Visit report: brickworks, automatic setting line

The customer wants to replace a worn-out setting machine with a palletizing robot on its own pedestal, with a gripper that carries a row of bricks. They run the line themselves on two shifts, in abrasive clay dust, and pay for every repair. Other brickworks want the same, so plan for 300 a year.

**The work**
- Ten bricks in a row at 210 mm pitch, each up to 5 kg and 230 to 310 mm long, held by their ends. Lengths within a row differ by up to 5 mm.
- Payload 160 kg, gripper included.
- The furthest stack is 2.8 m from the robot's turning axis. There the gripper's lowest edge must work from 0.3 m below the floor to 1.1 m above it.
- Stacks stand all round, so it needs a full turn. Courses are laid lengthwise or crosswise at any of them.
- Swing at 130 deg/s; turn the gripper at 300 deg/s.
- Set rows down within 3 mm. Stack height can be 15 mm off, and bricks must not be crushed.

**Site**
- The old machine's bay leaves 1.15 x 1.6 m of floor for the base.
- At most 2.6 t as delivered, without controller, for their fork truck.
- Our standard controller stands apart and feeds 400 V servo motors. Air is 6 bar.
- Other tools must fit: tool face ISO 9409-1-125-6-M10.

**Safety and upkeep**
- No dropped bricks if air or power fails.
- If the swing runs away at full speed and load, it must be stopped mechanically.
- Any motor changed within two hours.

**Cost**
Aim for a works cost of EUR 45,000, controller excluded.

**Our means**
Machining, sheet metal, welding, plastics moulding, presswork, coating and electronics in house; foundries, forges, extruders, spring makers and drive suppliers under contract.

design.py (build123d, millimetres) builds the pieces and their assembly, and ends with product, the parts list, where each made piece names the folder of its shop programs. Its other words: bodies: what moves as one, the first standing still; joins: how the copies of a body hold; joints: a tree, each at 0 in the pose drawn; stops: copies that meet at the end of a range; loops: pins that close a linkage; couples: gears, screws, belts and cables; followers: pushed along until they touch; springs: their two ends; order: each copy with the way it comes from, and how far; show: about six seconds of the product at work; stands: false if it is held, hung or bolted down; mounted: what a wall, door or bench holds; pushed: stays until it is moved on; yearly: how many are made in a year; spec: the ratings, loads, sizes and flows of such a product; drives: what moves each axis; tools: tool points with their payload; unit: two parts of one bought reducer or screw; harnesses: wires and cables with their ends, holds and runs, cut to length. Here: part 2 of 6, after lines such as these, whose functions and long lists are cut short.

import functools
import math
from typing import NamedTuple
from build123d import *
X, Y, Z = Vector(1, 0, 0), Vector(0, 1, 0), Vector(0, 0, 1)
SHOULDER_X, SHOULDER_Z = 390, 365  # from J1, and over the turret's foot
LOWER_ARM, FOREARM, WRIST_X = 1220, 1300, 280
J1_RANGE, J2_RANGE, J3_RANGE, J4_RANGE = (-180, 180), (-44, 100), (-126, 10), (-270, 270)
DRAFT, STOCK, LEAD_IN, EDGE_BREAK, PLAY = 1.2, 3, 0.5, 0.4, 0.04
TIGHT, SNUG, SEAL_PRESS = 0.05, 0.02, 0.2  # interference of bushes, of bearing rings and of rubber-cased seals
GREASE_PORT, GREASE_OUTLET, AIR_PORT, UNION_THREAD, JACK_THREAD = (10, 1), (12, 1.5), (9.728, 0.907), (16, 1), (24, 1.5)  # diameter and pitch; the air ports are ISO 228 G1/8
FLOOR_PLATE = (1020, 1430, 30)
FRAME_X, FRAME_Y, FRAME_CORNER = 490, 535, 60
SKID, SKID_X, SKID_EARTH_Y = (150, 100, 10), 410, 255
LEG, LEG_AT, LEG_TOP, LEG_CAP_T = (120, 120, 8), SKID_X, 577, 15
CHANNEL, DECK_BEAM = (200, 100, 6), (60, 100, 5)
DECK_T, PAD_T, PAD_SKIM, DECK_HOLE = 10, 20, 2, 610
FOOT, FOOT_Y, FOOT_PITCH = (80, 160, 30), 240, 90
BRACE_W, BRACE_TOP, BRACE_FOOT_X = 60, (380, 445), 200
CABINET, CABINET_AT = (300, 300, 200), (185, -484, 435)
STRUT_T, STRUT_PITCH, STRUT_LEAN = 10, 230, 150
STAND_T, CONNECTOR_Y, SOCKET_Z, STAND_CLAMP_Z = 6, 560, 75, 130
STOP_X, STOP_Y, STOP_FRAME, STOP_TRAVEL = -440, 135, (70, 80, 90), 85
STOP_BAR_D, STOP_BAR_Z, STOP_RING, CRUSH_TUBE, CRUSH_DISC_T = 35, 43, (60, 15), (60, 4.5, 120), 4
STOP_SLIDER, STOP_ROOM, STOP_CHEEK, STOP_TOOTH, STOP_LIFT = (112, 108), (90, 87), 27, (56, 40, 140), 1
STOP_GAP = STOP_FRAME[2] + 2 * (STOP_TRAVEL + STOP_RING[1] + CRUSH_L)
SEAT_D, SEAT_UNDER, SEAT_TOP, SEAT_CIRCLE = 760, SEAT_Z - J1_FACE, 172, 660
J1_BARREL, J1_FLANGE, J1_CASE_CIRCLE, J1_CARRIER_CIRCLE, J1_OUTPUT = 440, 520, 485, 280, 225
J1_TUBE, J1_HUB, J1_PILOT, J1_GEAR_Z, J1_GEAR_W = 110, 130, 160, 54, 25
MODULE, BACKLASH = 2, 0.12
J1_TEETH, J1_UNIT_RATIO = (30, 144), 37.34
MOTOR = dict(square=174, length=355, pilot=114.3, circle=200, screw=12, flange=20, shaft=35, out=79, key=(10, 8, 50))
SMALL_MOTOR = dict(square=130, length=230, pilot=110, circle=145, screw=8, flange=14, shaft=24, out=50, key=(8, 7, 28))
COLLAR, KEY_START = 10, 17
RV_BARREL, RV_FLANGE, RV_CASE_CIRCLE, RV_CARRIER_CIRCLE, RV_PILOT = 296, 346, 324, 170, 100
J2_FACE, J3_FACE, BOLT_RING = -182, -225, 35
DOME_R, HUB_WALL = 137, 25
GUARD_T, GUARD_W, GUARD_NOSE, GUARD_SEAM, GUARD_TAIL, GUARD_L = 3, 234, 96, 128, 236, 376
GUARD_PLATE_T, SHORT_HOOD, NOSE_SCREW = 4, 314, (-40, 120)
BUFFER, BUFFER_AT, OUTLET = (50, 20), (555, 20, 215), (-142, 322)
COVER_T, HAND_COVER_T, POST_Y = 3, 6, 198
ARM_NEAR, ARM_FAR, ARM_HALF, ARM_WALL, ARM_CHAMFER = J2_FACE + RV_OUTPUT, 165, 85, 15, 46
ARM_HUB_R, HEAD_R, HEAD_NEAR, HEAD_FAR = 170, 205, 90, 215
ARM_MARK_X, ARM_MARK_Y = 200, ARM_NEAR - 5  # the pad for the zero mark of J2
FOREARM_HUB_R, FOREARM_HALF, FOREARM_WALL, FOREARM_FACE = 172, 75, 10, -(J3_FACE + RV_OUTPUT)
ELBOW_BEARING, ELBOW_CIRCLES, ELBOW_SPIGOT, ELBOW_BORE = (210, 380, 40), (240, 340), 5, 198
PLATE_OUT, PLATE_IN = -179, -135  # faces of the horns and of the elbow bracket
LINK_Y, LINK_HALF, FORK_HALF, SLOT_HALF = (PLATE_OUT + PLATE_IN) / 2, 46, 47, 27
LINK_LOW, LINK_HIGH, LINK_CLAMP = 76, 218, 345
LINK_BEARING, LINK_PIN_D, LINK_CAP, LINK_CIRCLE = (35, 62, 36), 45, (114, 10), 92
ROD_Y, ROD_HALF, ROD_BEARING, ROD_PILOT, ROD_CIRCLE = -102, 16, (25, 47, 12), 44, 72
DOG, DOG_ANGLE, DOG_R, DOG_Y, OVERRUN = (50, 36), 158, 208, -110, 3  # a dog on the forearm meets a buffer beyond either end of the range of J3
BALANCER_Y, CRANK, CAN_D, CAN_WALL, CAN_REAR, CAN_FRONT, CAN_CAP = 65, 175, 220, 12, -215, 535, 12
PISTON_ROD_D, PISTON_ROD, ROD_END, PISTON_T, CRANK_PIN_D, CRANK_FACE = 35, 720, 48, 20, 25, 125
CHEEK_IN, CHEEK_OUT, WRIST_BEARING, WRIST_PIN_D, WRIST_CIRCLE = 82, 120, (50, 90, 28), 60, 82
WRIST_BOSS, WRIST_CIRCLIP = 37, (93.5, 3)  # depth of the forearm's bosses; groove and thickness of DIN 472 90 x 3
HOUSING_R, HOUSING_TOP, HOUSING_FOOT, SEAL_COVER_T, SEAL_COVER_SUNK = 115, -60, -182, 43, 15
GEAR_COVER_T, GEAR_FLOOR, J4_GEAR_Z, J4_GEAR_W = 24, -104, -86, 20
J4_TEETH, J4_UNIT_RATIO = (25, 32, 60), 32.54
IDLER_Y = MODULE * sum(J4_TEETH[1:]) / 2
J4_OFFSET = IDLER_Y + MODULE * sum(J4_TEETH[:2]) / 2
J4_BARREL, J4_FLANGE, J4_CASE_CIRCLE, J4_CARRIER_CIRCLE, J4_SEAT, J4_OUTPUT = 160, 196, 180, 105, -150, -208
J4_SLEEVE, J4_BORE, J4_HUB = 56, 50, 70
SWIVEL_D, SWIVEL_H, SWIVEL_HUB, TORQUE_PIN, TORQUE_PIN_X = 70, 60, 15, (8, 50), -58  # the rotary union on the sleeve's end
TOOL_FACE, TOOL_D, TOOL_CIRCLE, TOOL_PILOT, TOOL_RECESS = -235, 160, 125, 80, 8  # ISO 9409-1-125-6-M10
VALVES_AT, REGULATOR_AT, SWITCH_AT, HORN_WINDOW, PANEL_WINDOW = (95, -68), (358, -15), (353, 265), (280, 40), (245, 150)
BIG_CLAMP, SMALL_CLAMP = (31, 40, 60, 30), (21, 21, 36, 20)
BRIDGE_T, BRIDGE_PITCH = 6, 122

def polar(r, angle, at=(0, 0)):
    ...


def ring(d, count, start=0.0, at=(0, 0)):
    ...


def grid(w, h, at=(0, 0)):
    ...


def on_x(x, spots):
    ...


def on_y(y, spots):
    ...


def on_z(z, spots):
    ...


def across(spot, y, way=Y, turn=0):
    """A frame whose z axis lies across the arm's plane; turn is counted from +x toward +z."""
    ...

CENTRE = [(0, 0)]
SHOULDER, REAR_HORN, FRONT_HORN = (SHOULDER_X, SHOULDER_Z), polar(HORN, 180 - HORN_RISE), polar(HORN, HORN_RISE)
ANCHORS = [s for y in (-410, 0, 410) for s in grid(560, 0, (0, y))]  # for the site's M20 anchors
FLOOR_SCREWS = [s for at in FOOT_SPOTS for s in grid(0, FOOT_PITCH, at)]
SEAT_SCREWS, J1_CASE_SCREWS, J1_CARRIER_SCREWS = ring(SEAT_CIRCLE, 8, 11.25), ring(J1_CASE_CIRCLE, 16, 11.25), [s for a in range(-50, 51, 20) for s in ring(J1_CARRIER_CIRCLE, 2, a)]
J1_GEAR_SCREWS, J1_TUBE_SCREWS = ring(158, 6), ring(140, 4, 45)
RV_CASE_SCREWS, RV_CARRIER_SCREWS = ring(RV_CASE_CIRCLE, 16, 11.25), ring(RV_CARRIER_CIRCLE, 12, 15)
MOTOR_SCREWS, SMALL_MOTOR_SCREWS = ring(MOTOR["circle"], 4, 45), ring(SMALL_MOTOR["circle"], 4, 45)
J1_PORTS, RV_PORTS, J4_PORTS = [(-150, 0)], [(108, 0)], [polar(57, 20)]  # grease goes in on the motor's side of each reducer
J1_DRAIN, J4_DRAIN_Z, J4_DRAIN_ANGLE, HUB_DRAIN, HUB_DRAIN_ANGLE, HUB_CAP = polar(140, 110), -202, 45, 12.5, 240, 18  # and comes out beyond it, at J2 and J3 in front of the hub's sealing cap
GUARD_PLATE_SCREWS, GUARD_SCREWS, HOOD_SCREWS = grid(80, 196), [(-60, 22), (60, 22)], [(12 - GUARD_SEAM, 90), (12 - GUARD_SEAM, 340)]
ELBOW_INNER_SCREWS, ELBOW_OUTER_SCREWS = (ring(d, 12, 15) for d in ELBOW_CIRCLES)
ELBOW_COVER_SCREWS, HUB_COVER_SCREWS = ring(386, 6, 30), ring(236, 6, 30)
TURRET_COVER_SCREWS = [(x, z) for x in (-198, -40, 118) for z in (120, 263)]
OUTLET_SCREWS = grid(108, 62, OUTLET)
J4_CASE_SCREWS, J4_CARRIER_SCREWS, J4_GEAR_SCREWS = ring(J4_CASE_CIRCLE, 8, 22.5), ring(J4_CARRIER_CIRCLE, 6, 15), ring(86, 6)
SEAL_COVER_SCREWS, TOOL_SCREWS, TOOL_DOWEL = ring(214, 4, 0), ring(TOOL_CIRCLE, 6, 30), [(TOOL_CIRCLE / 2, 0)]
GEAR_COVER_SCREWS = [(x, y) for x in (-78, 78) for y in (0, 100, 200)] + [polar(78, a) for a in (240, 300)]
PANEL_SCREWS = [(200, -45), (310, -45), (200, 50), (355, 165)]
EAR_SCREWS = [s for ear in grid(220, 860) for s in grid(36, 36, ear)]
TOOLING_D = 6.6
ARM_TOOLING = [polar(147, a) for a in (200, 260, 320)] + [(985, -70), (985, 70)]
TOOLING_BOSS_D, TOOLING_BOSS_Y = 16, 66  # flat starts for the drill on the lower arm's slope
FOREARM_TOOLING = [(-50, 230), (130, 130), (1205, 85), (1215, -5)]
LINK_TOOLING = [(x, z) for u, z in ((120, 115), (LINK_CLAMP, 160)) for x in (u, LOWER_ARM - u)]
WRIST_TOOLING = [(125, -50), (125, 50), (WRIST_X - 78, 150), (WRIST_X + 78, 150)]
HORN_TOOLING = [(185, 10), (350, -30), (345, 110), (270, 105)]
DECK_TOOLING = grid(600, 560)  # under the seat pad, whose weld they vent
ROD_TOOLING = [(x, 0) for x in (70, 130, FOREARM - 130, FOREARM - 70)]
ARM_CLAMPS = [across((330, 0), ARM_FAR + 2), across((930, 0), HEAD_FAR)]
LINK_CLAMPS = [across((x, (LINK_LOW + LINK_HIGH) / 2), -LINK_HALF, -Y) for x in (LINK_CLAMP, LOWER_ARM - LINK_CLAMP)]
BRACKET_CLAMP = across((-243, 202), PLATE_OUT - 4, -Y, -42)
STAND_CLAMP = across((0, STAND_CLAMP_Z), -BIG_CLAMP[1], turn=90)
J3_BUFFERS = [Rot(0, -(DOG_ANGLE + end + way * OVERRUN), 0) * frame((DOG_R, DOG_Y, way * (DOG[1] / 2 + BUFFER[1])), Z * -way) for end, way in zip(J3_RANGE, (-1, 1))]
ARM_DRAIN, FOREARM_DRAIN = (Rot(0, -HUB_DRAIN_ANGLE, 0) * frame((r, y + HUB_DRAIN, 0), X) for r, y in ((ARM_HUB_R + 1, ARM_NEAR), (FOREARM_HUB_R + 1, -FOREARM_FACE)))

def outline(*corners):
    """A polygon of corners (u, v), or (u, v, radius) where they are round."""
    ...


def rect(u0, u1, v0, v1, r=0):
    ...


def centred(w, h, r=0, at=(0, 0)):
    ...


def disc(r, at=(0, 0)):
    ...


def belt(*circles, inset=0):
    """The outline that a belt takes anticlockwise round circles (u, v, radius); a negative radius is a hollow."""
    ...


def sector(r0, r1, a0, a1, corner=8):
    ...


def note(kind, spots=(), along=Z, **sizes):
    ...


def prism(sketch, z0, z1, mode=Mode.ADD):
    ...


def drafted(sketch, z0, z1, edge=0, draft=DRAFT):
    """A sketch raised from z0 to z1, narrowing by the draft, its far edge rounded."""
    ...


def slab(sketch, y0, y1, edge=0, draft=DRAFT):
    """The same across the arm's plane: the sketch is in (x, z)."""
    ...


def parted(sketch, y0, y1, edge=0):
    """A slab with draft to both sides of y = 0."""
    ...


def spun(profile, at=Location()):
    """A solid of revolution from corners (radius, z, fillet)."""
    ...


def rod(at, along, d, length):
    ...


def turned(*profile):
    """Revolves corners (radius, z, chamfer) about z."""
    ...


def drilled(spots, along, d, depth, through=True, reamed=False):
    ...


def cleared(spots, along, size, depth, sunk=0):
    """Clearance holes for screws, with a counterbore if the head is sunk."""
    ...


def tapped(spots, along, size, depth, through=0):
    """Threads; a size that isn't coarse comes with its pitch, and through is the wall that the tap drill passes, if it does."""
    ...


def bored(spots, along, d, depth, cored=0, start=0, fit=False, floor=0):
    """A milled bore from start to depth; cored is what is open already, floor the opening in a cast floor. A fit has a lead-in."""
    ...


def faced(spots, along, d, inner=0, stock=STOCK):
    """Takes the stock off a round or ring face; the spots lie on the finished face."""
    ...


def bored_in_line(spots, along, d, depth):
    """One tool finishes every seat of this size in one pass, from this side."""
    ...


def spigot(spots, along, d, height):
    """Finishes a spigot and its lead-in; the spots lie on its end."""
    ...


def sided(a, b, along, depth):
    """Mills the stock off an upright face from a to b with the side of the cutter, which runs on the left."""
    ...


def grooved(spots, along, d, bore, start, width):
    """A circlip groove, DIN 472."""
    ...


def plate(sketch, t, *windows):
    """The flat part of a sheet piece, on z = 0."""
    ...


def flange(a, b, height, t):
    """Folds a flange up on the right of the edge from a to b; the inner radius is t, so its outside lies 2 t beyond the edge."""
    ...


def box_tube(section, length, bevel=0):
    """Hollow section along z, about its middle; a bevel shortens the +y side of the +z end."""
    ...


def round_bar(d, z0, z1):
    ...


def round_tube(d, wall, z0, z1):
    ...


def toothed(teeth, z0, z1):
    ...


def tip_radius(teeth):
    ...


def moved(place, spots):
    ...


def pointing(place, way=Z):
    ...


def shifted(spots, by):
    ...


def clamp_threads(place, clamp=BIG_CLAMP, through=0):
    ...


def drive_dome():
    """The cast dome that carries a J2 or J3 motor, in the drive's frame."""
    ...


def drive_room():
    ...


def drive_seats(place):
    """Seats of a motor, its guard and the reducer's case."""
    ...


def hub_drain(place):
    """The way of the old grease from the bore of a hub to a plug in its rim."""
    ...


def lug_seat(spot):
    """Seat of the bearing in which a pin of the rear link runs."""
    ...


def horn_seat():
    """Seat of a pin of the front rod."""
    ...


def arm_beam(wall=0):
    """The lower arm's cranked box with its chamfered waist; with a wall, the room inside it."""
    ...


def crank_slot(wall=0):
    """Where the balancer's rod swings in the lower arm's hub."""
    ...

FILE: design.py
def lower_arm_room():
    floor = ARM_NEAR + HUB_WALL + STOCK
    seat, rim = FOREARM_FACE + ELBOW_BEARING[2], ELBOW_BEARING[1] / 2 - STOCK
    with BuildPart() as room:
        add(arm_beam(ARM_WALL))
        add(rod((LOWER_ARM, 0, 0), Y, 2 * HEAD_R + 10, seat + HUB_WALL + STOCK + 1), mode=Mode.SUBTRACT)
        add(rod((0, floor + 1, 0), -Y, 260, 50), mode=Mode.SUBTRACT)
        add(spun([(0, floor + 2), (ARM_HUB_R - 18, floor + 2, 10), (ARM_HUB_R - 18, CRANK_FACE - 20, 10), (0, CRANK_FACE - 20)], across((0, 0), 0)) - crank_slot(ARM_WALL))
        add(spun([(0, -60), (RV_PILOT / 2 - STOCK, -60), (RV_PILOT / 2 - STOCK, floor), (105, floor), (105, ARM_FAR + 20), (0, ARM_FAR + 20)], across((0, 0), 0)))
        add(spun([(0, 70), (rim, 70), (rim, seat - STOCK), (148, seat - STOCK), (148, seat + HUB_WALL + STOCK), (183, seat + HUB_WALL + STOCK), (183, HEAD_FAR + 20), (0, HEAD_FAR + 20)], across((LOWER_ARM, 0), 0)))
    return room.part


def buffer_pad():
    """A wedge under the lower arm, which lies flat on the front buffer 2 degrees beyond the range of J2."""
    top = Rot(0, 88 - J2_RANGE[1], 0) * Pos(BUFFER_AT[0] - SHOULDER_X, BUFFER_AT[1], BUFFER_AT[2] + BUFFER[1] - SHOULDER_Z)
    return drafted(centred(110, BUFFER[0] + 10, 8, tuple(top.position)[:2]), 10 - ARM_HALF, -130).split(Plane(top))


def lower_arm_skin():
    with BuildPart() as arm:
        add(arm_beam())
        add(spun([(0, ARM_NEAR - STOCK), (128, ARM_NEAR - STOCK), (132, ARM_NEAR + 2), (ARM_HUB_R, ARM_NEAR + 2, 8), (ARM_HUB_R, CRANK_FACE - 3, 10), (140, CRANK_FACE - 3, 5), (138, ARM_FAR + STOCK, 6), (0, ARM_FAR + STOCK)], across((0, 0), 0)))
        add(spun([(0, HEAD_NEAR - STOCK), (HEAD_R, HEAD_NEAR - STOCK, 5), (HEAD_R, HEAD_FAR + STOCK, 5), (0, HEAD_FAR + STOCK)], across((LOWER_ARM, 0), 0)))
        add(slab(belt((0, CRANK, 37), (-70, 110, 25), (70, 110, 25)), ARM_NEAR + 6, CRANK_FACE + STOCK, 4, 0))
        add(slab(belt((*polar(192, 42), 12), (70, 100, 20), (190, 62, 12)), 112, 152, 4, 0))
        add(slab(centred(26, 44, 4, (ARM_MARK_X, 0)), ARM_NEAR + 8, ARM_MARK_Y, 2, 10))
        add(buffer_pad())
        add([slab(disc(TOOLING_BOSS_D / 2, spot), TOOLING_BOSS_Y + ARM_WALL, TOOLING_BOSS_Y, 1) for spot in ARM_TOOLING[3:]])
        add(slab(Rot(0, 0, HUB_DRAIN_ANGLE) * rect(ARM_HUB_R - 19, ARM_HUB_R + 1, -16, 16, 4), ARM_NEAR + 2 * HUB_DRAIN + 1, ARM_NEAR - 1, 0, 0))  # a boss for the grease plug
        for x, y in ((330, ARM_FAR + 2), (930, HEAD_FAR)):  # clamp pads
            add(slab(centred(40, 84, 8, (x, 0)), y - 12, y + STOCK, 2, 5))
        add(crank_slot(), mode=Mode.SUBTRACT)
    return arm.part


def make_lower_arm():
    head, seat = (LOWER_ARM, 0), FOREARM_FACE + ELBOW_BEARING[2]
    with BuildPart() as arm:
        add(lower_arm_skin())
        add(lower_arm_room(), mode=Mode.SUBTRACT)
        faced(on_y(ARM_NEAR, CENTRE), Y, 270, RV_PILOT - 12)
        bored(on_y(ARM_NEAR, CENTRE), Y, RV_PILOT, HUB_WALL + STOCK + 1, RV_PILOT - 2 * STOCK, fit=True)
        faced(on_y(HEAD_NEAR, [head]), Y, 2 * HEAD_R + 4, 364, stock=8)
        bored(on_y(HEAD_NEAR, [head]), Y, ELBOW_BEARING[1] + 2 * PLAY, seat - HEAD_NEAR, ELBOW_BEARING[1] - 2 * STOCK, fit=True, floor=290)
        faced(on_y(ARM_FAR, CENTRE), -Y, 284, 200)
        faced(on_y(ARM_NEAR + HUB_WALL, RV_CARRIER_SCREWS), -Y, 26)
        drilled(on_y(ARM_NEAR, ARM_TOOLING[:3]) + on_y(TOOLING_BOSS_Y, ARM_TOOLING[3:]), Y, TOOLING_D, 50)
        drilled(on_y(CRANK_FACE, ARM_TOOLING[:3]) + on_y(HEAD_FAR, ARM_TOOLING[3:]), -Y, TOOLING_D, 50)
        faced(on_y(HEAD_FAR, [head]), -Y, 2 * HEAD_R + 4, 360)
        faced(on_y(seat + HUB_WALL, [head]), -Y, 362, 290)
        faced(on_y(CRANK_FACE, [(0, CRANK)]), -Y, 60)
        faced([place.position for place in ARM_CLAMPS], -Y, 96)
        cleared(on_y(ARM_NEAR, RV_CARRIER_SCREWS), Y, 16, HUB_WALL)
        cleared(on_y(seat, shifted(ELBOW_OUTER_SCREWS, head)), Y, 12, HUB_WALL)
        drilled(on_y(CRANK_FACE, [(0, CRANK)]), -Y, CRANK_PIN_D, CRANK_FACE - ARM_NEAR, reamed=True)
        tapped(on_y(CRANK_FACE, grid(42, 0, (0, CRANK))), -Y, 6, 12)
        tapped(on_y(ARM_FAR, HUB_COVER_SCREWS) + on_y(HEAD_FAR, shifted(ELBOW_COVER_SCREWS, head)), -Y, 6, 14)
        hub_drain(ARM_DRAIN)
        for place in ARM_CLAMPS:
            clamp_threads(place)
    return arm.part


FOREARM_SIDE = [(0, 0, FOREARM_HUB_R), (300, -22, -120), (FOREARM, 0, 61), (1175, 45, 100), (-30, 274, 90)]


def on_forearm(side, distance):
    """A frame on one of the forearm's straight sides, z inward."""
    (*a, r), (*b, s) = FOREARM_SIDE[side - 1], FOREARM_SIDE[side]
    normal = math.degrees(math.atan2(b[1] - a[1], b[0] - a[0]) - math.acos((r - s) / math.dist(a, b)))
    return Pos(a[0], 0, a[1]) * Rot(0, -90 - normal, 0) * Pos(distance, 0, -r)


HAND_HOLES, HAND_HOLE_SCREWS = [on_forearm(0, 105), on_forearm(2, 200), on_forearm(2, 655)], grid(160, 0)
FOREARM_LUG, FOREARM_LUG_AT = (36, 44), (238, 322)


def forearm_skin():
    with BuildPart() as arm:
        add(parted(belt(*FOREARM_SIDE), -FOREARM_HALF, FOREARM_HALF, 18))
        for way in (-1, 1):
            add([slab(boss, way * (FOREARM_HALF - 18), way * (FOREARM_FACE + STOCK)) for boss in (disc(140), disc(54, (FOREARM, 0)))])
        add(slab(centred(*FOREARM_LUG, 6, FOREARM_LUG_AT), 0, -FOREARM_HALF + 4, 3))
        add(slab(centred(*FOREARM_LUG, 6, FOREARM_LUG_AT), 0, 10, 3))
        add(slab(disc(ELBOW_BEARING[0] / 2 + STOCK), FOREARM_FACE, FOREARM_FACE + ELBOW_SPIGOT + STOCK))
        add(slab(Rot(0, 0, DOG_ANGLE) * centred(DOG[0] + 4, DOG[1] + 4, 4, (DOG_R, 0)), 0, DOG_Y - 18, 2))
        add(slab(Rot(0, 0, DOG_ANGLE) * rect(152, DOG_R, -DOG[1] / 2, DOG[1] / 2, 4), 0, 1 - FOREARM_HALF))
        add(slab(Rot(0, 0, HUB_DRAIN_ANGLE) * rect(130, FOREARM_HUB_R + 2, -15, 15, 4), 0, 1 - FOREARM_FACE))
    return arm.part


def forearm_room():
    inside, floor = FOREARM_HALF - FOREARM_WALL, HUB_WALL + STOCK - FOREARM_FACE
    with BuildPart() as room:
        add(parted(belt(*FOREARM_SIDE, inset=FOREARM_WALL), -inside, inside, 10))
        for way in (-1, 1):
            add([slab(boss, way * FOREARM_HALF, way * y, 5, 10) for boss, y in ((disc(146), -floor), (disc(64, (FOREARM, 0)), FOREARM_FACE - WRIST_BOSS))], mode=Mode.SUBTRACT)
        add(slab(Rot(0, 0, HUB_DRAIN_ANGLE) * rect(125, FOREARM_HUB_R + 10, -17, 17), -FOREARM_HALF, floor - 3, 4, 10), mode=Mode.SUBTRACT)  # a rib round the grease way
        add([slab(disc(RV_PILOT / 2 - STOCK), 0, -130), slab(disc(ELBOW_BORE / 2 - STOCK), 0, 130), parted(disc(WRIST_BEARING[1] / 2 - 5, (FOREARM, 0)), -130, 130)])
        add([place * drafted(centred(130, 70, 34), -40, 30, 0, 0) for place in HAND_HOLES])
    return room.part


def make_forearm():
    seat, wall, top = WRIST_BEARING[1] - SNUG, HUB_WALL + STOCK + 1, on_y(FOREARM_FACE + ELBOW_SPIGOT, CENTRE)
    with BuildPart() as arm:
        add(forearm_skin())
        add(forearm_room(), mode=Mode.SUBTRACT)
        faced(top, -Y, 284, ELBOW_BORE - 14)
        for way, opening, stock in ((Y, 80, STOCK), (-Y, ELBOW_BEARING[0] + 0.5, ELBOW_SPIGOT)):
            y = -way.Y * FOREARM_FACE
            drilled(on_y(y, FOREARM_TOOLING), way, TOOLING_D, 20)
            faced(on_y(y, CENTRE), way, 284, opening, stock)
            faced(on_y(y, [(FOREARM, 0)]), way, 112, 60)
            bored(on_y(y, [(FOREARM, 0)]), way, seat, WRIST_BOSS + 1, WRIST_BEARING[1] - 16, fit=True)
            grooved(on_y(y, [(FOREARM, 0)]), way, WRIST_CIRCLIP[0], WRIST_BEARING[1], WRIST_BEARING[2] - 0.15, WRIST_CIRCLIP[1] + 0.15)
        faced(on_y(FOREARM_FACE - 1.5, CENTRE), -Y, 308, 268, 1.5)  # clears the elbow bearing's seal and outer ring
        spigot(top, -Y, ELBOW_BEARING[0] - PLAY, ELBOW_SPIGOT)
        bored(top, -Y, ELBOW_BORE, ELBOW_SPIGOT + wall, ELBOW_BORE - 10)
        bored(on_y(-FOREARM_FACE, CENTRE), Y, RV_PILOT, wall, 88, fit=True)
        for spot, d in (((0, 0), RV_PILOT), ((FOREARM, 0), seat)):
            bored_in_line(on_y(FOREARM_FACE, [spot]), -Y, d, 2 * FOREARM_FACE + 1)
        faced(on_y(HUB_WALL - FOREARM_FACE, RV_CARRIER_SCREWS), -Y, 26)
        cleared(on_y(-FOREARM_FACE, RV_CARRIER_SCREWS), Y, 16, HUB_WALL)
        tapped(on_y(FOREARM_FACE, ELBOW_INNER_SCREWS), -Y, 12, 24, HUB_WALL + STOCK)
        hub_drain(FOREARM_DRAIN)
        for place in HAND_HOLES:
            tapped(moved(place, on_z(0, HAND_HOLE_SCREWS)), pointing(place), 6, FOREARM_WALL + 1, FOREARM_WALL + 1)
    return arm.part


def both_ends(corners, length):
    """Corners of one end of a link, and their mirror images at the other."""
    return [*corners, *((length - c[0], *c[1:]) for c in corners[::-1])]


def fork_slots():
    slot = parted(belt((0, 0, 122), (150, 10, 42)), -SLOT_HALF, SLOT_HALF, 6)
    return [slot, slot.mirror(Plane.YZ.offset(LOWER_ARM / 2))]


def rear_link_skin():
    side = belt(*both_ends([(105, LINK_HIGH - 42, 42), (0, 0, 59), (215, LINK_LOW - 110, -110)], LOWER_ARM))
    pocket = outline(*both_ends([(88, LINK_HIGH - 13, 25), (45, 142, 14), (128, 70, 14), (190, LINK_LOW + 13, 60)], LOWER_ARM))
    with BuildPart() as link:
        add(parted(side, -LINK_HALF, LINK_HALF, 4))
        for way in (-1, 1):
            add(slab(pocket, way * (LINK_HALF + 1), way * 5, 8, 3), mode=Mode.SUBTRACT)
            add([slab(disc(54, (x, 0)), way * (LINK_HALF - 2), way * (FORK_HALF + STOCK)) for x in (0, LOWER_ARM)])
        add([slab(disc(9.5, (s.X, s.Z)), 0, -LINK_HALF) for place in LINK_CLAMPS for s in moved(place, on_z(0, grid(0, BRIDGE_PITCH)))])
    return link.part


def make_rear_link():
    eyes = [(0, 0), (LOWER_ARM, 0)]
    with BuildPart() as link:
        add(rear_link_skin())
        add(fork_slots(), mode=Mode.SUBTRACT)
        faced(on_y(FORK_HALF, eyes), -Y, 112)
        faced(on_y(-FORK_HALF, eyes), Y, 112)
        bored(on_y(-FORK_HALF, eyes), Y, LINK_PIN_D, 2 * FORK_HALF + 1, fit=True)
        tapped(on_y(-FORK_HALF, [s for eye in eyes for s in ring(LINK_CIRCLE, 8, 22.5, eye)]), Y, 8, FORK_HALF - SLOT_HALF, FORK_HALF - SLOT_HALF)
        tapped([s for place in LINK_CLAMPS for s in moved(place, on_z(0, grid(0, BRIDGE_PITCH)))], Y, 6, 12)
        drilled(on_y(-5, LINK_TOOLING), Y, TOOLING_D, 10)
    return link.part


BRACKET_BOSSES = [(303, 158), (218, 238), (-192, 236), (-400, 258), (-205, 30)]


def bracket_casting():
    back = PLATE_IN - 2
    front_wing = outline((272, 20, 10), (500, 215, 10), (462, 240, 40), (452, 308, 10), (230, 245, 200), (140, 231, 8), (250, 150, 200))
    rear_wing = outline((-455, 300, 10), (-468, 245, 30), (-492, 220, 10), (-225, -20, 10), (-250, 130, 120), (-215, 240, 10))
    webs = [sector(196, 230, a, b) for a, b in ((56, 84), (87, 119), (123, 139))] + [sector(203, 250, a, b) for a, b in ((37, 48), (10, 23), (-2, 7))]
    with BuildPart() as bracket:
        add(slab(belt((0, 0, 183), (*FRONT_HORN, 66), (0, 1142, -900), (*REAR_HORN, 55)), back, PLATE_OUT, 4))
        add([slab(s, PLATE_OUT - 1, PLATE_OUT + 12, 4, 8) for s in (front_wing, rear_wing, *webs)], mode=Mode.SUBTRACT)
        add([slab(disc(18, s), PLATE_OUT + 14, PLATE_OUT - 1, 3, 5) for s in BRACKET_BOSSES])
        add([slab(Pos(u, v) * Rot(0, 0, a) * centred(46, 24, 5), PLATE_OUT + 14, PLATE_OUT - 2, 2, 5) for u, v, a in ((405, 295, 16), (452, 166, 39), (232, -16, 39), (-432, 165, -40))])
        add(slab(Pos(BRACKET_CLAMP.position.X, BRACKET_CLAMP.position.Z) * Rot(0, 0, -42) * rect(-20, 62, -44, 44, 8), PLATE_OUT + 14, BRACKET_CLAMP.position.Y, 3, 5))
        add(slab(disc(50, FRONT_HORN), PLATE_OUT - 1, PLATE_OUT + 2, 0, 20), mode=Mode.SUBTRACT)
        add(across((0, 0), J3_FACE) * drive_dome())
        add([slab(disc(r, at), back - 1, PLATE_IN + STOCK + proud) for r, at, proud in ((176, (0, 0), 0), (52, FRONT_HORN, 0), (46, REAR_HORN, 2))])
        for place in J3_BUFFERS:
            lug = outline(*((p.X, p.Z, 4) for p in moved(place, [(-26, 0, 0), (26, 0, 0), (26, 0, -30), (-26, 0, -30)])))
            add(slab(lug, back - 1, DOG_Y + BUFFER[0] / 2 + 2, 2, 0))
        add(across((0, 0), J3_FACE) * drive_room(), mode=Mode.SUBTRACT)
    return bracket.part


def make_elbow_bracket():
    with BuildPart() as bracket:
        add(bracket_casting())
        drive_seats(across((0, 0), J3_FACE))
        lug_seat(REAR_HORN)
        horn_seat()
        clamp_threads(BRACKET_CLAMP)
        for place in J3_BUFFERS:
            tapped([place.position], pointing(place, -Z), 10, 18)
        drilled(on_y(PLATE_OUT, [polar(222, 30), polar(205, 148)]), Y, 25, PLATE_IN - PLATE_OUT)
        drilled(on_y(PLATE_OUT - 1, BRACKET_BOSSES), Y, TOOLING_D, PLATE_IN - PLATE_OUT)
    return bracket.part


def front_rod_casting():
    side = belt((0, 0, 37), (75, -83, -60), (FOREARM - 75, -83, -60), (FOREARM, 0, 37), (FOREARM - 75, 83, -60), (75, 83, -60))
    with BuildPart() as bar:
        add(parted(side, 1 - ROD_HALF, ROD_HALF - 1, 3))
        for way in (-1, 1):
            add([slab(rect(a, b, -15, 15, 6), way * ROD_HALF, way * 5, 3, 5) for a, b in ((50, 152), (168, FOREARM - 168), (FOREARM - 152, FOREARM - 50))], mode=Mode.SUBTRACT)
            add([slab(disc(33, (x, 0)), way * (ROD_HALF - 3), way * (ROD_HALF + STOCK)) for x in (0, FOREARM)])
    return bar.part


def make_front_rod():
    eyes, (_, outer, width) = [(0, 0), (FOREARM, 0)], ROD_BEARING
    with BuildPart() as bar:
        add(front_rod_casting())
        drilled(on_y(-5, ROD_TOOLING), Y, TOOLING_D, 10)
        faced(on_y(-ROD_HALF, eyes), Y, 70)
        faced(on_y(ROD_HALF, eyes), -Y, 70)
        bored(on_y(ROD_HALF, eyes), -Y, outer - 6, 2 * ROD_HALF + 0.5)
        bored(on_y(ROD_HALF, eyes), -Y, outer - SNUG, 2 * width + 5, outer - 6, fit=True)
        grooved(on_y(ROD_HALF, eyes), -Y, outer + 2.5, outer, 3.15, 1.85)
    return bar.part


def gear_case_outline(grow=0):
    return outline((-88 - grow, -88 - grow, 88 + grow), (88 + grow, -88 - grow, 88 + grow), (88 + grow, 220 + grow, 16), (-88 - grow, 220 + grow, 16))


WRIST_CHEEK = [(0, 0, 62), (110, -125, 28), (235, -125, 28), (235, -90, 24), (150, -6, -60)]
WRIST_HORN = [(*FRONT_HORN, 66), (165, 25, 35), (160, -72, 30), (368, -77, 25), (455, -15, -60)]
WEB_START, WEB_END, WEB_FOOT, WEB_TOP, WEB_CREST, WEB_HOLLOW_R, WEB_BLEND_X, WEB_BLEND_R = 70, 375, -100, HOUSING_TOP - 4, -50, 120, 160, 9


def horn_web():
    """Joins the horn to the housing; it is deepest at the near cheek, and its hollow end blends into cheek and horn."""
    side = outline((WEB_START, WEB_FOOT), (WEB_END, WEB_FOOT, 10), (WEB_END, WEB_TOP, 10), (240, WEB_TOP, 60), (195, WEB_CREST, 60), (106, WEB_CREST, WEB_HOLLOW_R), (WEB_START, 4))
    with BuildPart() as web:
        add(slab(side, -CHEEK_IN, PLATE_IN - 2, 0, 0))
        prism(rect(0, WEB_BLEND_X, PLATE_IN - 2, 2 - CHEEK_OUT, WEB_BLEND_R), WEB_FOOT, 20, Mode.SUBTRACT)
    return web.part


def wrist_casting():
    axis, foot = Pos(WRIST_X, 0, 0), HOUSING_FOOT - STOCK
    cheek = belt(*WRIST_CHEEK)
    with BuildPart() as wrist:
        add(spun([(0, foot), (HOUSING_R, foot), (HOUSING_R, HOUSING_TOP - 3, 8), (0, HOUSING_TOP - 3)], axis))
        add(axis * drafted(gear_case_outline(2), HOUSING_TOP + STOCK, GEAR_FLOOR - 18, 8))
        add(slab(rect(95, 200, -150, -132, 6), -CHEEK_IN - 5, CHEEK_IN + 5, 0, 0))
        for way in (-1, 1):
            add([slab(cheek, way * CHEEK_IN, way * (CHEEK_OUT - 2), 6), slab(disc(54), way * (CHEEK_OUT - 4), way * (CHEEK_OUT + STOCK))])
        add(horn_web())
        add(slab(belt(*WRIST_HORN), PLATE_IN - 2, PLATE_OUT, 6))
        add(slab(disc(52, FRONT_HORN), PLATE_IN - 3, PLATE_IN + STOCK))
        add(slab(outline((378, 15, 10), (476, 142, 10), (378, 142, 10)), PLATE_OUT - 1, PLATE_OUT + 10, 4, 8), mode=Mode.SUBTRACT)
        add(slab(disc(42, HORN_WINDOW), PLATE_OUT - 1, PLATE_IN, 0, 5), mode=Mode.SUBTRACT)
        add(spun([(0, foot - 1), (96, foot - 1), (96, J4_SEAT - STOCK), (77, J4_SEAT - STOCK), (77, -123), (66, -123), (66, 0), (0, 0)], axis), mode=Mode.SUBTRACT)
        add(axis * drafted(rect(-42, 42, 0, J4_OFFSET + 38, 36), HOUSING_TOP + 5, GEAR_FLOOR, 4), mode=Mode.SUBTRACT)
    return wrist.part


def make_wrist_body():
    axis = (WRIST_X, 0)
    with BuildPart() as wrist:
        add(wrist_casting())
        drilled(on_z(-132, WRIST_TOOLING[:2]), -Z, TOOLING_D, 18)
        drilled(on_z(HOUSING_TOP, WRIST_TOOLING[2:]), -Z, TOOLING_D, HOUSING_TOP - GEAR_FLOOR + 18)
        drilled(on_y(PLATE_OUT, HORN_TOOLING), Y, TOOLING_D, PLATE_IN - PLATE_OUT - 2)
        faced(on_z(HOUSING_FOOT, [axis]), Z, 2 * HOUSING_R + 22, 172)
        bored(on_z(HOUSING_FOOT, [axis]), Z, J4_FLANGE + 2, J4_SEAT - HOUSING_FOOT, 192, floor=128)
        bored(on_z(HOUSING_FOOT, [axis]), Z, J4_BARREL, 62, 128, start=J4_SEAT - HOUSING_FOOT, fit=True)
        faced(on_z(HOUSING_TOP, [axis]), -Z, 184, 124)
        faced(on_z(HOUSING_TOP, [(WRIST_X, 112)]), -Z, 290)
        faced(on_z(GEAR_FLOOR - 1, [(WRIST_X, IDLER_Y)]), -Z, 30, stock=1)
        drilled(on_z(GEAR_FLOOR - 1, [(WRIST_X, IDLER_Y)]), -Z, 12, 16, through=False, reamed=True)
        for way in (Y, -Y):
            faced(on_y(-way.Y * CHEEK_OUT, CENTRE), way, 112)
            bored(on_y(-way.Y * CHEEK_OUT, CENTRE), way, WRIST_PIN_D, CHEEK_OUT - CHEEK_IN + 1, fit=True)
            tapped(on_y(-way.Y * CHEEK_OUT, ring(WRIST_CIRCLE, 6)), way, 8, 18)
        bored_in_line(on_y(-CHEEK_OUT, CENTRE), Y, WRIST_PIN_D, 2 * CHEEK_OUT + 1)
        horn_seat()
        tapped(on_z(J4_SEAT, shifted(J4_CASE_SCREWS, axis)), Z, 8, 20)
        tapped(on_z(HOUSING_FOOT, shifted(SEAL_COVER_SCREWS, axis)), Z, 6, 14)
        tapped(on_z(HOUSING_TOP, shifted(GEAR_COVER_SCREWS, axis)), -Z, 6, 14)
        tapped(on_y(PLATE_OUT, PANEL_SCREWS), Y, 8, 22)
    return wrist.part


ELBOW_COVER_H, ELBOW_COVER_RIM, ELBOW_COVER_SEAT = 64, 10, 8


def elbow_cover_casting():
    h, wall = ELBOW_COVER_H, 5
    with BuildPart() as cover:
        add(spun([(0, h), (176, h, 16), (180, ELBOW_COVER_RIM, 4), (HEAD_R - 3, ELBOW_COVER_RIM, 3), (HEAD_R - 2, -STOCK), (180 - wall, -STOCK), (176 - wall, h - wall, 11), (0, h - wall)]))
        add(drafted(rect(-230, -150, -28, 28, 8), h + 1, -STOCK - 1, 0, 2), mode=Mode.SUBTRACT)
    return cover.part


def make_elbow_cover():
    with BuildPart() as cover:
        add(elbow_cover_casting())
        faced(on_z(0, CENTRE), Z, 2 * HEAD_R, 340)
        cleared(on_z(0, ELBOW_COVER_SCREWS), Z, 6, ELBOW_COVER_RIM)
        faced(on_z(ELBOW_COVER_SEAT, ELBOW_COVER_SCREWS), -Z, 13, stock=ELBOW_COVER_RIM - ELBOW_COVER_SEAT)
    return cover.part


# ---------------------------------------------------------------- pedestal
STAND_SCREWS, CONNECTOR_SCREWS = grid(60, 0, (0, -45)), grid(220, 0, (0, 40))

STAND_Y = -BIG_CLAMP[1] - 2 * STAND_T
POWER_X, SIGNAL_X, AIR_X, EARTH_X = -105, 25, 110, -178
EARTH_ROW = [(POWER_X + 25 * k, SOCKET_Z + 42) for k in range(-2, 3)]  # one screw for the earth of each motor and of the turret


def make_floor_plate():
    w, l, t = FLOOR_PLATE
    with BuildPart() as floor:
        plate(centred(w, l, 5), t)
        cleared(on_z(t, ANCHORS), -Z, 20, t)
        tapped(on_z(t, FLOOR_SCREWS), -Z, 20, t, t)
        tapped(on_z(t, shifted(STAND_SCREWS, (0, STAND_Y)) + shifted(CONNECTOR_SCREWS, (0, CONNECTOR_Y))), -Z, 8, 16)
    return floor.part


def make_skid():
    with BuildPart() as skid:
        box_tube(SKID, 2 * FRAME_X)
        tapped([(SKID[0] / 2, 0, -SKID_EARTH_Y)], -X, 6, SKID[2], SKID[2])
    return skid.part


def make_leg():
    with BuildPart() as leg:
        box_tube(LEG, LEG_TOP - SKID[1])
        tapped([(BRACE_TOP[0] - LEG_AT, -LEG[1] / 2, BRACE_TOP[1] - (SKID[1] + LEG_TOP) / 2)], Y, 12, LEG[2], LEG[2])  # vents the leg while it is welded
    return leg.part


def make_leg_cap():
    """Leads the leg's load into both webs of the channel."""
    inner, back = FRAME_Y - CHANNEL[0], LEG_AT - LEG[0] / 2 - 10
    with BuildPart() as cap:
        plate(outline((back, inner), (FRAME_X, inner), (FRAME_X, FRAME_Y - FRAME_CORNER), (FRAME_X - FRAME_CORNER, FRAME_Y), (back, FRAME_Y)), LEG_CAP_T)
    return cap.part


def make_deck_beam():
    with BuildPart() as beam:
        box_tube(DECK_BEAM, 2 * (FRAME_Y - CHANNEL[0]))
        drilled([(0, -DECK_BEAM[1] / 2, 0)], Y, 6, DECK_BEAM[2])  # vent
    return beam.part


def make_fork_channel():
    w, h, t = CHANNEL
    edge, short = w / 2 - 2 * t, FRAME_X - FRAME_CORNER
    with BuildPart() as channel:
        plate(outline((-FRAME_X, -edge), (FRAME_X, -edge), (FRAME_X, w / 2 - FRAME_CORNER), (short, edge), (-short, edge), (-FRAME_X, w / 2 - FRAME_CORNER)), t)
        flange((-FRAME_X, -edge), (FRAME_X, -edge), h, t)
        flange((short, edge), (-short, edge), h, t)
    return channel.part


def four_ways(corners):
    """Corners of one quarter, mirrored about both axes."""
    half = [*corners, *((-u, v, *r) for u, v, *r in corners[::-1])]
    return outline(*half, *((-u, -v, *r) for u, v, *r in half))


def make_deck():
    with BuildPart() as deck:
        plate(four_ways([(FRAME_X, FRAME_Y - FRAME_CORNER), (FRAME_X - FRAME_CORNER, FRAME_Y)]), DECK_T, disc(SEAT_CIRCLE / 2 + 15))
        drilled(on_z(DECK_T, DECK_TOOLING), -Z, TOOLING_D, DECK_T)
    return deck.part


def make_seat_pad():
    """Faced and tapped on the welded pedestal."""
    with BuildPart() as pad:
        plate(four_ways([(372, 310, 10), (195, 480, 10), (50, 480, 10), (50, 375, 10)]), PAD_T, disc(DECK_HOLE / 2))
        faced(on_z(PAD_T - PAD_SKIM, CENTRE), -Z, SEAT_D + 4, DECK_HOLE - 6, PAD_SKIM)
        tapped(on_z(PAD_T - PAD_SKIM, SEAT_SCREWS), -Z, 16, PAD_T - PAD_SKIM, PAD_T - PAD_SKIM)
        tapped(on_z(PAD_T, EAR_SCREWS), -Z, 10, PAD_T, PAD_T)  # for the transport brackets
    return pad.part


def make_foot():
    with BuildPart() as foot:
        plate(centred(*FOOT[:2]), FOOT[2])
        cleared(on_z(FOOT[2], grid(0, FOOT_PITCH)), -Z, 20, FOOT[2])
    return foot.part


def make_brace():
    with BuildPart() as brace:
        bar = belt((*BRACE_TOP, BRACE_W / 2), (2 * BRACE_FOOT_X - BRACE_TOP[0], -BRACE_TOP[1], BRACE_W / 2))
        plate(bar, STRUT_T, rect(-FRAME_X, FRAME_X, -LEG_TOP, 0))
        cleared(on_z(0, [BRACE_TOP]), Z, 12, STRUT_T)
    return brace.part


def make_stop_frame():
    w, h, length = STOP_FRAME
    middle = (0, h / 2 - STOP_BAR_Z)
    with BuildPart() as post:
        note("sawn", section=dict(type="rect", w=w, h=h), ends=(-length / 2, length / 2), centre=[*middle, 0])
        prism(centred(w, h, 0, middle), -length / 2, length / 2)
        bored([(0, 0, length / 2)], -Z, STOP_BAR_D + 0.2, length + 0.5, fit=True)
    return post.part


def make_stop_bar():
    with BuildPart() as bar:
        round_bar(STOP_BAR_D, -STOP_GAP / 2, STOP_GAP / 2)
        for way in (Z, -Z):
            tapped([way * STOP_GAP / 2], -way, 16, 34)
    return bar.part


def stop_slider_casting():
    (w, h), (room, roof), (*tooth, tip), foot, end = STOP_SLIDER, STOP_ROOM, STOP_TOOTH, STOP_LIFT - STOCK, STOP_GAP / 2
    with BuildPart() as slider:
        add(drafted(centred(w, STOP_GAP + 2 * (STOP_CHEEK + STOCK), 8), foot, h, 5))
        add(drafted(centred(*tooth, 4, (0, -STOP_Y)), h - 1, tip, 2))
        fillet([e for e in slider.edges().filter_by_position(Axis.Z, h - 0.01, h + 0.01) if abs(e.center().X) < w / 3 and abs(e.center().Y) < end], 4)
        add(drafted(centred(room, STOP_GAP - 4, 12), foot - 1, roof, 8, 1.5), mode=Mode.SUBTRACT)
    return slider.part


def make_stop_slider():
    """A hood over the bar and the tubes; its rim runs just over the deck, which keeps its tooth upright."""
    with BuildPart() as slider:
        add(stop_slider_casting())
        split(bisect_by=Plane.XY.offset(STOP_LIFT))
        for way in (-1, 1):
            inner, outer, reach = way * STOP_GAP / 2, way * (STOP_GAP / 2 + STOP_CHEEK), way * (CRUSH_TUBE[0] / 2 + 1)
            sided((-reach, inner, STOP_LIFT), (reach, inner, STOP_LIFT), Z, STOP_BAR_Z + abs(reach))
            sided((2 * reach, outer, STOP_LIFT), (-2 * reach, outer, STOP_LIFT), Z, STOP_BAR_Z + 15)
            cleared([(0, outer, STOP_BAR_Z)], Y * -way, 16, STOP_CHEEK)
    return slider.part


def make_crush_tube():
    """Renewed after a crash."""
    d, wall, length = CRUSH_TUBE
    with BuildPart() as tube:
        round_tube(d, wall, CRUSH_DISC_T, CRUSH_DISC_T + length)
    return tube.part


def make_crush_disc():
    with BuildPart() as washer:
        plate(disc(CRUSH_TUBE[0] / 2), CRUSH_DISC_T, disc(STOP_BAR_D / 2 + 0.2))
    return washer.part


def make_cabinet_strut():
    low, high = CABINET_AT[2] - CABINET[1] / 2, CABINET_AT[2] + CABINET[1] / 2
    with BuildPart() as strut:
        plate(outline((-STRUT_LEAN - 22, 0), (22 - STRUT_LEAN, 0), (20, low, 30), (20, high, 5), (-20, high, 5), (-20, low + 8, 30)), STRUT_T)
        tapped(on_z(STRUT_T, grid(0, STRUT_PITCH, (0, CABINET_AT[2]))), -Z, 8, STRUT_T, STRUT_T)
    return strut.part


def make_clamp_stand():
    with BuildPart() as stand:
        plate(outline((-45, -65, 6), (45, -65, 6), (45, 0), (-45, 0)), STAND_T)
        flange((45, 0), (-45, 0), STAND_CLAMP_Z + 20, STAND_T)
        cleared(on_z(0, STAND_SCREWS), Z, 8, STAND_T)
        clamp_threads(Pos(0, -STAND_Y, 0) * STAND_CLAMP, through=STAND_T)
    return stand.part


SOCKET_SCREWS, SOCKET_WINDOW = grid(103, 32), (82, 35, 3)  # size 16B bulkhead housing


def make_connector_plate():
    t = STAND_T
    with BuildPart() as panel:
        plate(outline((-195, 0), (135, 0), (135, 60, 6), (-195, 60, 6)), t)
        flange((-195, 0), (135, 0), SOCKET_Z + 55, t)
        cleared(on_z(0, CONNECTOR_SCREWS), Z, 8, t)
        for x in (POWER_X, SIGNAL_X):
            note("window", [(x, -t, SOCKET_Z)], -Y, size=SOCKET_WINDOW)
            add(slab(centred(*SOCKET_WINDOW, (x, SOCKET_Z)), 0, -3 * t, 0, 0), mode=Mode.SUBTRACT)
            tapped(on_y(-t, shifted(SOCKET_SCREWS, (x, SOCKET_Z))), -Y, 4, t, t)
        tapped([(AIR_X, -t, SOCKET_Z)], -Y, UNION_THREAD, t, t)
        tapped(on_y(-t, [(EARTH_X, SOCKET_Z), *EARTH_ROW]), -Y, 6, t, t)
    return panel.part


# ---------------------------------------------------------------- guards and covers
def make_guard_plate():
    t, half = GUARD_PLATE_T, MOTOR["square"] / 2 + 1
    edge = GUARD_W / 2 - GUARD_T - 2 * t
    with BuildPart() as bracket:
        plate(outline((-104, -edge), (80, -edge), (80, -half), (-half, -half, 8), (-half, half, 8), (80, half), (80, edge), (-104, edge)), t)
        for way in (-1, 1):
            flange(*[(-104, way * edge), (80, way * edge)][::-way], 36, t)
            cleared(on_y(way * (edge + 2 * t), GUARD_SCREWS), Y * -way, 6, t)
        cleared(on_z(0, GUARD_PLATE_SCREWS), Z, 6, t)
    return bracket.part


GUARD_END, GUARD_H = GUARD_L + GUARD_PLATE_T, GUARD_NOSE + GUARD_SEAM
GUARD_SIDE_HOLES = [(GUARD_END - z, GUARD_NOSE - x) for x, z in GUARD_SCREWS + HOOD_SCREWS]


def make_guard():
    """Nose and one side of a motor guard; the open end is at y = 0."""
    edge = GUARD_W / 2 - 2 * GUARD_T
    with BuildPart() as guard:
        plate(rect(-GUARD_W / 2, edge, 0, GUARD_L), GUARD_T)
        flange((edge, 0), (edge, GUARD_L), GUARD_H, GUARD_T)
        cleared(on_x(GUARD_W / 2, GUARD_SIDE_HOLES), -X, 6, GUARD_T)
        tapped(on_z(0, [NOSE_SCREW]), Z, 6, GUARD_T, GUARD_T)
    return guard.part


def make_guard_side():
    with BuildPart() as side:
        plate(rect(0, GUARD_L, GUARD_T, GUARD_H), GUARD_T)
        cleared(on_z(0, GUARD_SIDE_HOLES), Z, 6, GUARD_T)
    return side.part


def hood(length):
    half, height = GUARD_W / 2 - GUARD_T, GUARD_TAIL - GUARD_SEAM + 22
    edge = half - 2 * GUARD_T
    with BuildPart() as cover:
        plate(rect(-edge, edge, 0, length), GUARD_T)
        for way in (-1, 1):
            flange(*[(way * edge, 0), (way * edge, length)][::way], height, GUARD_T)
            cleared(on_x(way * half, [(GUARD_END - z, GUARD_TAIL + x) for x, z in HOOD_SCREWS]), X * -way, 6, GUARD_T)
    return cover.part


def make_guard_hood():
    return hood(GUARD_L)


def make_short_guard_hood():
    return hood(SHORT_HOOD)


def make_turret_cover():
    with BuildPart() as cover:
        plate(rect(-210, 130, 108, 275, 6), COVER_T)
        cleared(on_z(0, TURRET_COVER_SCREWS), Z, 6, COVER_T)
    return cover.part


def make_outlet_plate():
    with BuildPart() as cover:
        plate(centred(130, 84, 8), COVER_T)
        cleared(on_z(0, shifted(OUTLET_SCREWS, (-OUTLET[0], -OUTLET[1]))), Z, 6, COVER_T)
        drilled(on_z(0, CENTRE), Z, 32.5, COVER_T)
    return cover.part


def make_hub_cover():
    with BuildPart() as cover:
        plate(disc(130), COVER_T)
        cleared(on_z(0, HUB_COVER_SCREWS), Z, 6, COVER_T)
    return cover.part


def make_forearm_cover():
    with BuildPart() as cover:
        plate(centred(180, 84, 30), HAND_COVER_T)
        cleared(on_z(0, HAND_HOLE_SCREWS), Z, 6, HAND_COVER_T)
        cleared(on_z(0, grid(0, SMALL_CLAMP[2])), Z, 6, HAND_COVER_T)
    return cover.part


def make_clamp_bridge():
    with BuildPart() as bridge:
        plate(centred(BIG_CLAMP[3], BRIDGE_PITCH + 20, 3), BRIDGE_T)
        cleared(on_z(0, grid(0, BRIDGE_PITCH)), Z, 6, BRIDGE_T)
        clamp_threads(Pos(0, 0, BRIDGE_T), through=BRIDGE_T)
    return bridge.part


# ---------------------------------------------------------------- gears, pins and sleeves but for the link pins' caps
def keyway(motor, z0, z1):
    """DIN 6885."""
    w, to = motor["key"][0], motor["shaft"] / 2 + 3.3
    prism(rect(0, to, -w / 2, w / 2), z0, z1, Mode.SUBTRACT)


def pinion(motor, teeth, width):
    bore, tip, top = motor["shaft"] / 2, tip_radius(teeth), motor["out"] + 1
    hub = tip - 2.5 * MODULE - 1
    with BuildPart() as gear:
        turned((bore, COLLAR, 1), (hub, COLLAR, 1), (hub, top - width), (tip, top - width), (tip, top), (bore, top, LEAD_IN))
        toothed(teeth, top - width, top)
        keyway(motor, COLLAR, top)
    return gear.part


def make_j1_pinion():
    return pinion(MOTOR, J1_TEETH[0], J1_GEAR_W + 2)


def make_j4_pinion():
    return pinion(SMALL_MOTOR, J4_TEETH[0], J4_GEAR_W + 2)


def wheel(teeth, bore, width, screws=(), size=0):
    with BuildPart() as gear:
        turned((bore / 2, 0, LEAD_IN), (tip_radius(teeth), 0), (tip_radius(teeth), width), (bore / 2, width, LEAD_IN))
        if screws:
            cleared(on_z(0, screws), Z, size, width)
        toothed(teeth, 0, width)
    return gear.part


def make_j1_centre_gear():
    return wheel(J1_TEETH[1], J1_HUB + PLAY, J1_GEAR_W, J1_GEAR_SCREWS, 8)


def make_j4_centre_gear():
    return wheel(J4_TEETH[2], J4_HUB + PLAY, J4_GEAR_W, J4_GEAR_SCREWS, 5)


IDLER_BEARING, IDLER_COLLAR, IDLER_SPAN = (15, 32, 9), J4_GEAR_Z - GEAR_FLOOR + 2, HOUSING_TOP - GEAR_FLOOR + 1


def make_j4_idler():
    return wheel(J4_TEETH[1], IDLER_BEARING[1] - SNUG, J4_GEAR_W)


def make_idler_shaft():
    """Stands in the wrist body and in the gear cover."""
    r, top = (IDLER_BEARING[0] - SNUG) / 2, IDLER_SPAN + 10
    with BuildPart() as shaft:
        turned((0, -13), (6 + SNUG / 2, -13, LEAD_IN), (6 + SNUG / 2, 0), (10, 0, LEAD_IN), (10, IDLER_COLLAR, LEAD_IN), (r, IDLER_COLLAR), (r, top, 1), (0, top))
    return shaft.part


def make_idler_spacer():
    bore, low, high = IDLER_BEARING[0] / 2 + 0.1, IDLER_COLLAR + 2 * IDLER_BEARING[2], IDLER_SPAN - 0.3
    with BuildPart() as spacer:
        turned((bore, low), (10, low), (10, high, LEAD_IN), (bore, high, LEAD_IN))
    return spacer.part


def make_j1_cable_tube():
    """Its seal track is hardened and ground, with the cone that DIN 3760 asks for."""
    r, length = J1_TUBE / 2, J1_OUTPUT - 2
    with BuildPart() as tube:
        turned((r - 5, -length, 1), (r - 3, -length), (r, 9 - length), (r, 0), (J1_PILOT / 2 - PLAY, 0, LEAD_IN), (J1_PILOT / 2 - PLAY, 10, 1), (r - 5, 10, 4))
        cleared(on_z(10, J1_TUBE_SCREWS), -Z, 6, 10)
    return tube.part


def end_washer(d, t, size):
    with BuildPart() as washer:
        plate(disc(d / 2), t)
        cleared(on_z(0, CENTRE), Z, size, t)
    return washer.part


def make_large_end_washer():
    return end_washer(44, 6, 12)


def make_small_end_washer():
    return end_washer(31, 4, 8)


def make_link_pin():
    bore, _, width = LINK_BEARING
    cap, neck, tip = -FORK_HALF - LINK_CAP[1], (LINK_PIN_D - PLAY) / 2, FORK_HALF - 3
    with BuildPart() as pin:
        turned((0, cap), (LINK_CAP[0] / 2, cap, 1), (LINK_CAP[0] / 2, -FORK_HALF), (neck, -FORK_HALF), (neck, -width / 2, LEAD_IN), (bore / 2, -width / 2), (bore / 2, tip, 1), (0, tip))
        cleared(on_z(cap, ring(LINK_CIRCLE, 8, 22.5)), Z, 8, LINK_CAP[1])
        tapped([(0, 0, tip)], -Z, 12, 26)
    return pin.part


def make_link_sleeve():
    bore, _, width = LINK_BEARING
    inner, outer = (bore + PLAY) / 2, (LINK_PIN_D - PLAY) / 2
    with BuildPart() as sleeve:
        turned((inner, width / 2, LEAD_IN), (outer, width / 2, LEAD_IN), (outer, FORK_HALF + 1, LEAD_IN), (inner, FORK_HALF + 1, LEAD_IN))
    return sleeve.part


ROD_SHOULDER, ROD_FLANGE = ROD_Y - ROD_HALF + 3 - PLATE_IN, 14


def make_rod_pin():
    bore, _, width = ROD_BEARING
    pilot, tip = (ROD_PILOT - PLAY) / 2, ROD_SHOULDER + 2 * width - 0.5
    with BuildPart() as pin:
        turned((0, -35), (pilot, -35, 1), (pilot, 0), (47, 0), (47, ROD_FLANGE, 1), (15.5, ROD_FLANGE), (15.5, ROD_SHOULDER), (bore / 2, ROD_SHOULDER), (bore / 2, tip, 1), (0, tip))
        cleared(on_z(ROD_FLANGE, ring(ROD_CIRCLE, 8)), -Z, 8, ROD_FLANGE, sunk=8)
        tapped([(0, 0, tip)], -Z, 8, 18)
        drilled([(0, 0, -35)], Z, 6, 6, through=False)
    return pin.part


def make_wrist_pin():
    bore, _, width = WRIST_BEARING
    neck, shoulder = (WRIST_PIN_D - PLAY) / 2, CHEEK_OUT - FOREARM_FACE
    with BuildPart() as pin:
        turned((20, -10, 3), (50, -10, 1), (50, 0), (neck, 0), (neck, shoulder, 1), ((bore + SNUG) / 2, shoulder), ((bore + SNUG) / 2, shoulder + width, 1), (20, shoulder + width, 2))
        cleared(on_z(-10, ring(WRIST_CIRCLE, 6)), Z, 8, 10)
    return pin.part


def make_gear_cover():
    """Set on flange sealant, like the seal cover."""
    t, motor = GEAR_COVER_T, [(0, J4_OFFSET)]
    with BuildPart() as cover:
        prism(gear_case_outline(), 0, t)
        bored(on_z(0, CENTRE), Z, J4_SLEEVE + 3, t + 0.5)
        bored(on_z(0, CENTRE), Z, 90 - SNUG, 10, J4_SLEEVE, fit=True)
        bored(on_z(0, CENTRE), Z, 80, 20, J4_SLEEVE, start=10, fit=True)
        bored(on_z(t, motor), -Z, 60, t + 0.5)
        bored(on_z(t, motor), -Z, SMALL_MOTOR["pilot"], 6, 60, fit=True)
        bored(on_z(0, [(0, IDLER_Y)]), Z, IDLER_BEARING[0], 11, fit=True)
        cleared(on_z(0, GEAR_COVER_SCREWS), Z, 6, t)
        tapped(on_z(t, shifted(SMALL_MOTOR_SCREWS, motor[0])), -Z, 8, 19, t)
        tapped(on_z(t, J4_PORTS), -Z, GREASE_PORT, 12, t)
        drilled([(TORQUE_PIN_X, 0, t)], -Z, TORQUE_PIN[0], 16, through=False, reamed=True)
    return cover.part


SLEEVE_TOP = HOUSING_TOP + GEAR_COVER_T + 2 + SWIVEL_HUB


def make_j4_sleeve():
    """Its seal track is hardened and ground, with the cone that DIN 3760 asks for."""
    inner, outer, low = J4_BORE / 2, (J4_SLEEVE + TIGHT) / 2, TOOL_FACE + TOOL_RECESS
    with BuildPart() as sleeve:
        turned((inner, low, 1.5), (outer, low, 0.8), (outer, SLEEVE_TOP - 5), (outer - 2, SLEEVE_TOP), (inner, SLEEVE_TOP, 0.3))
    return sleeve.part
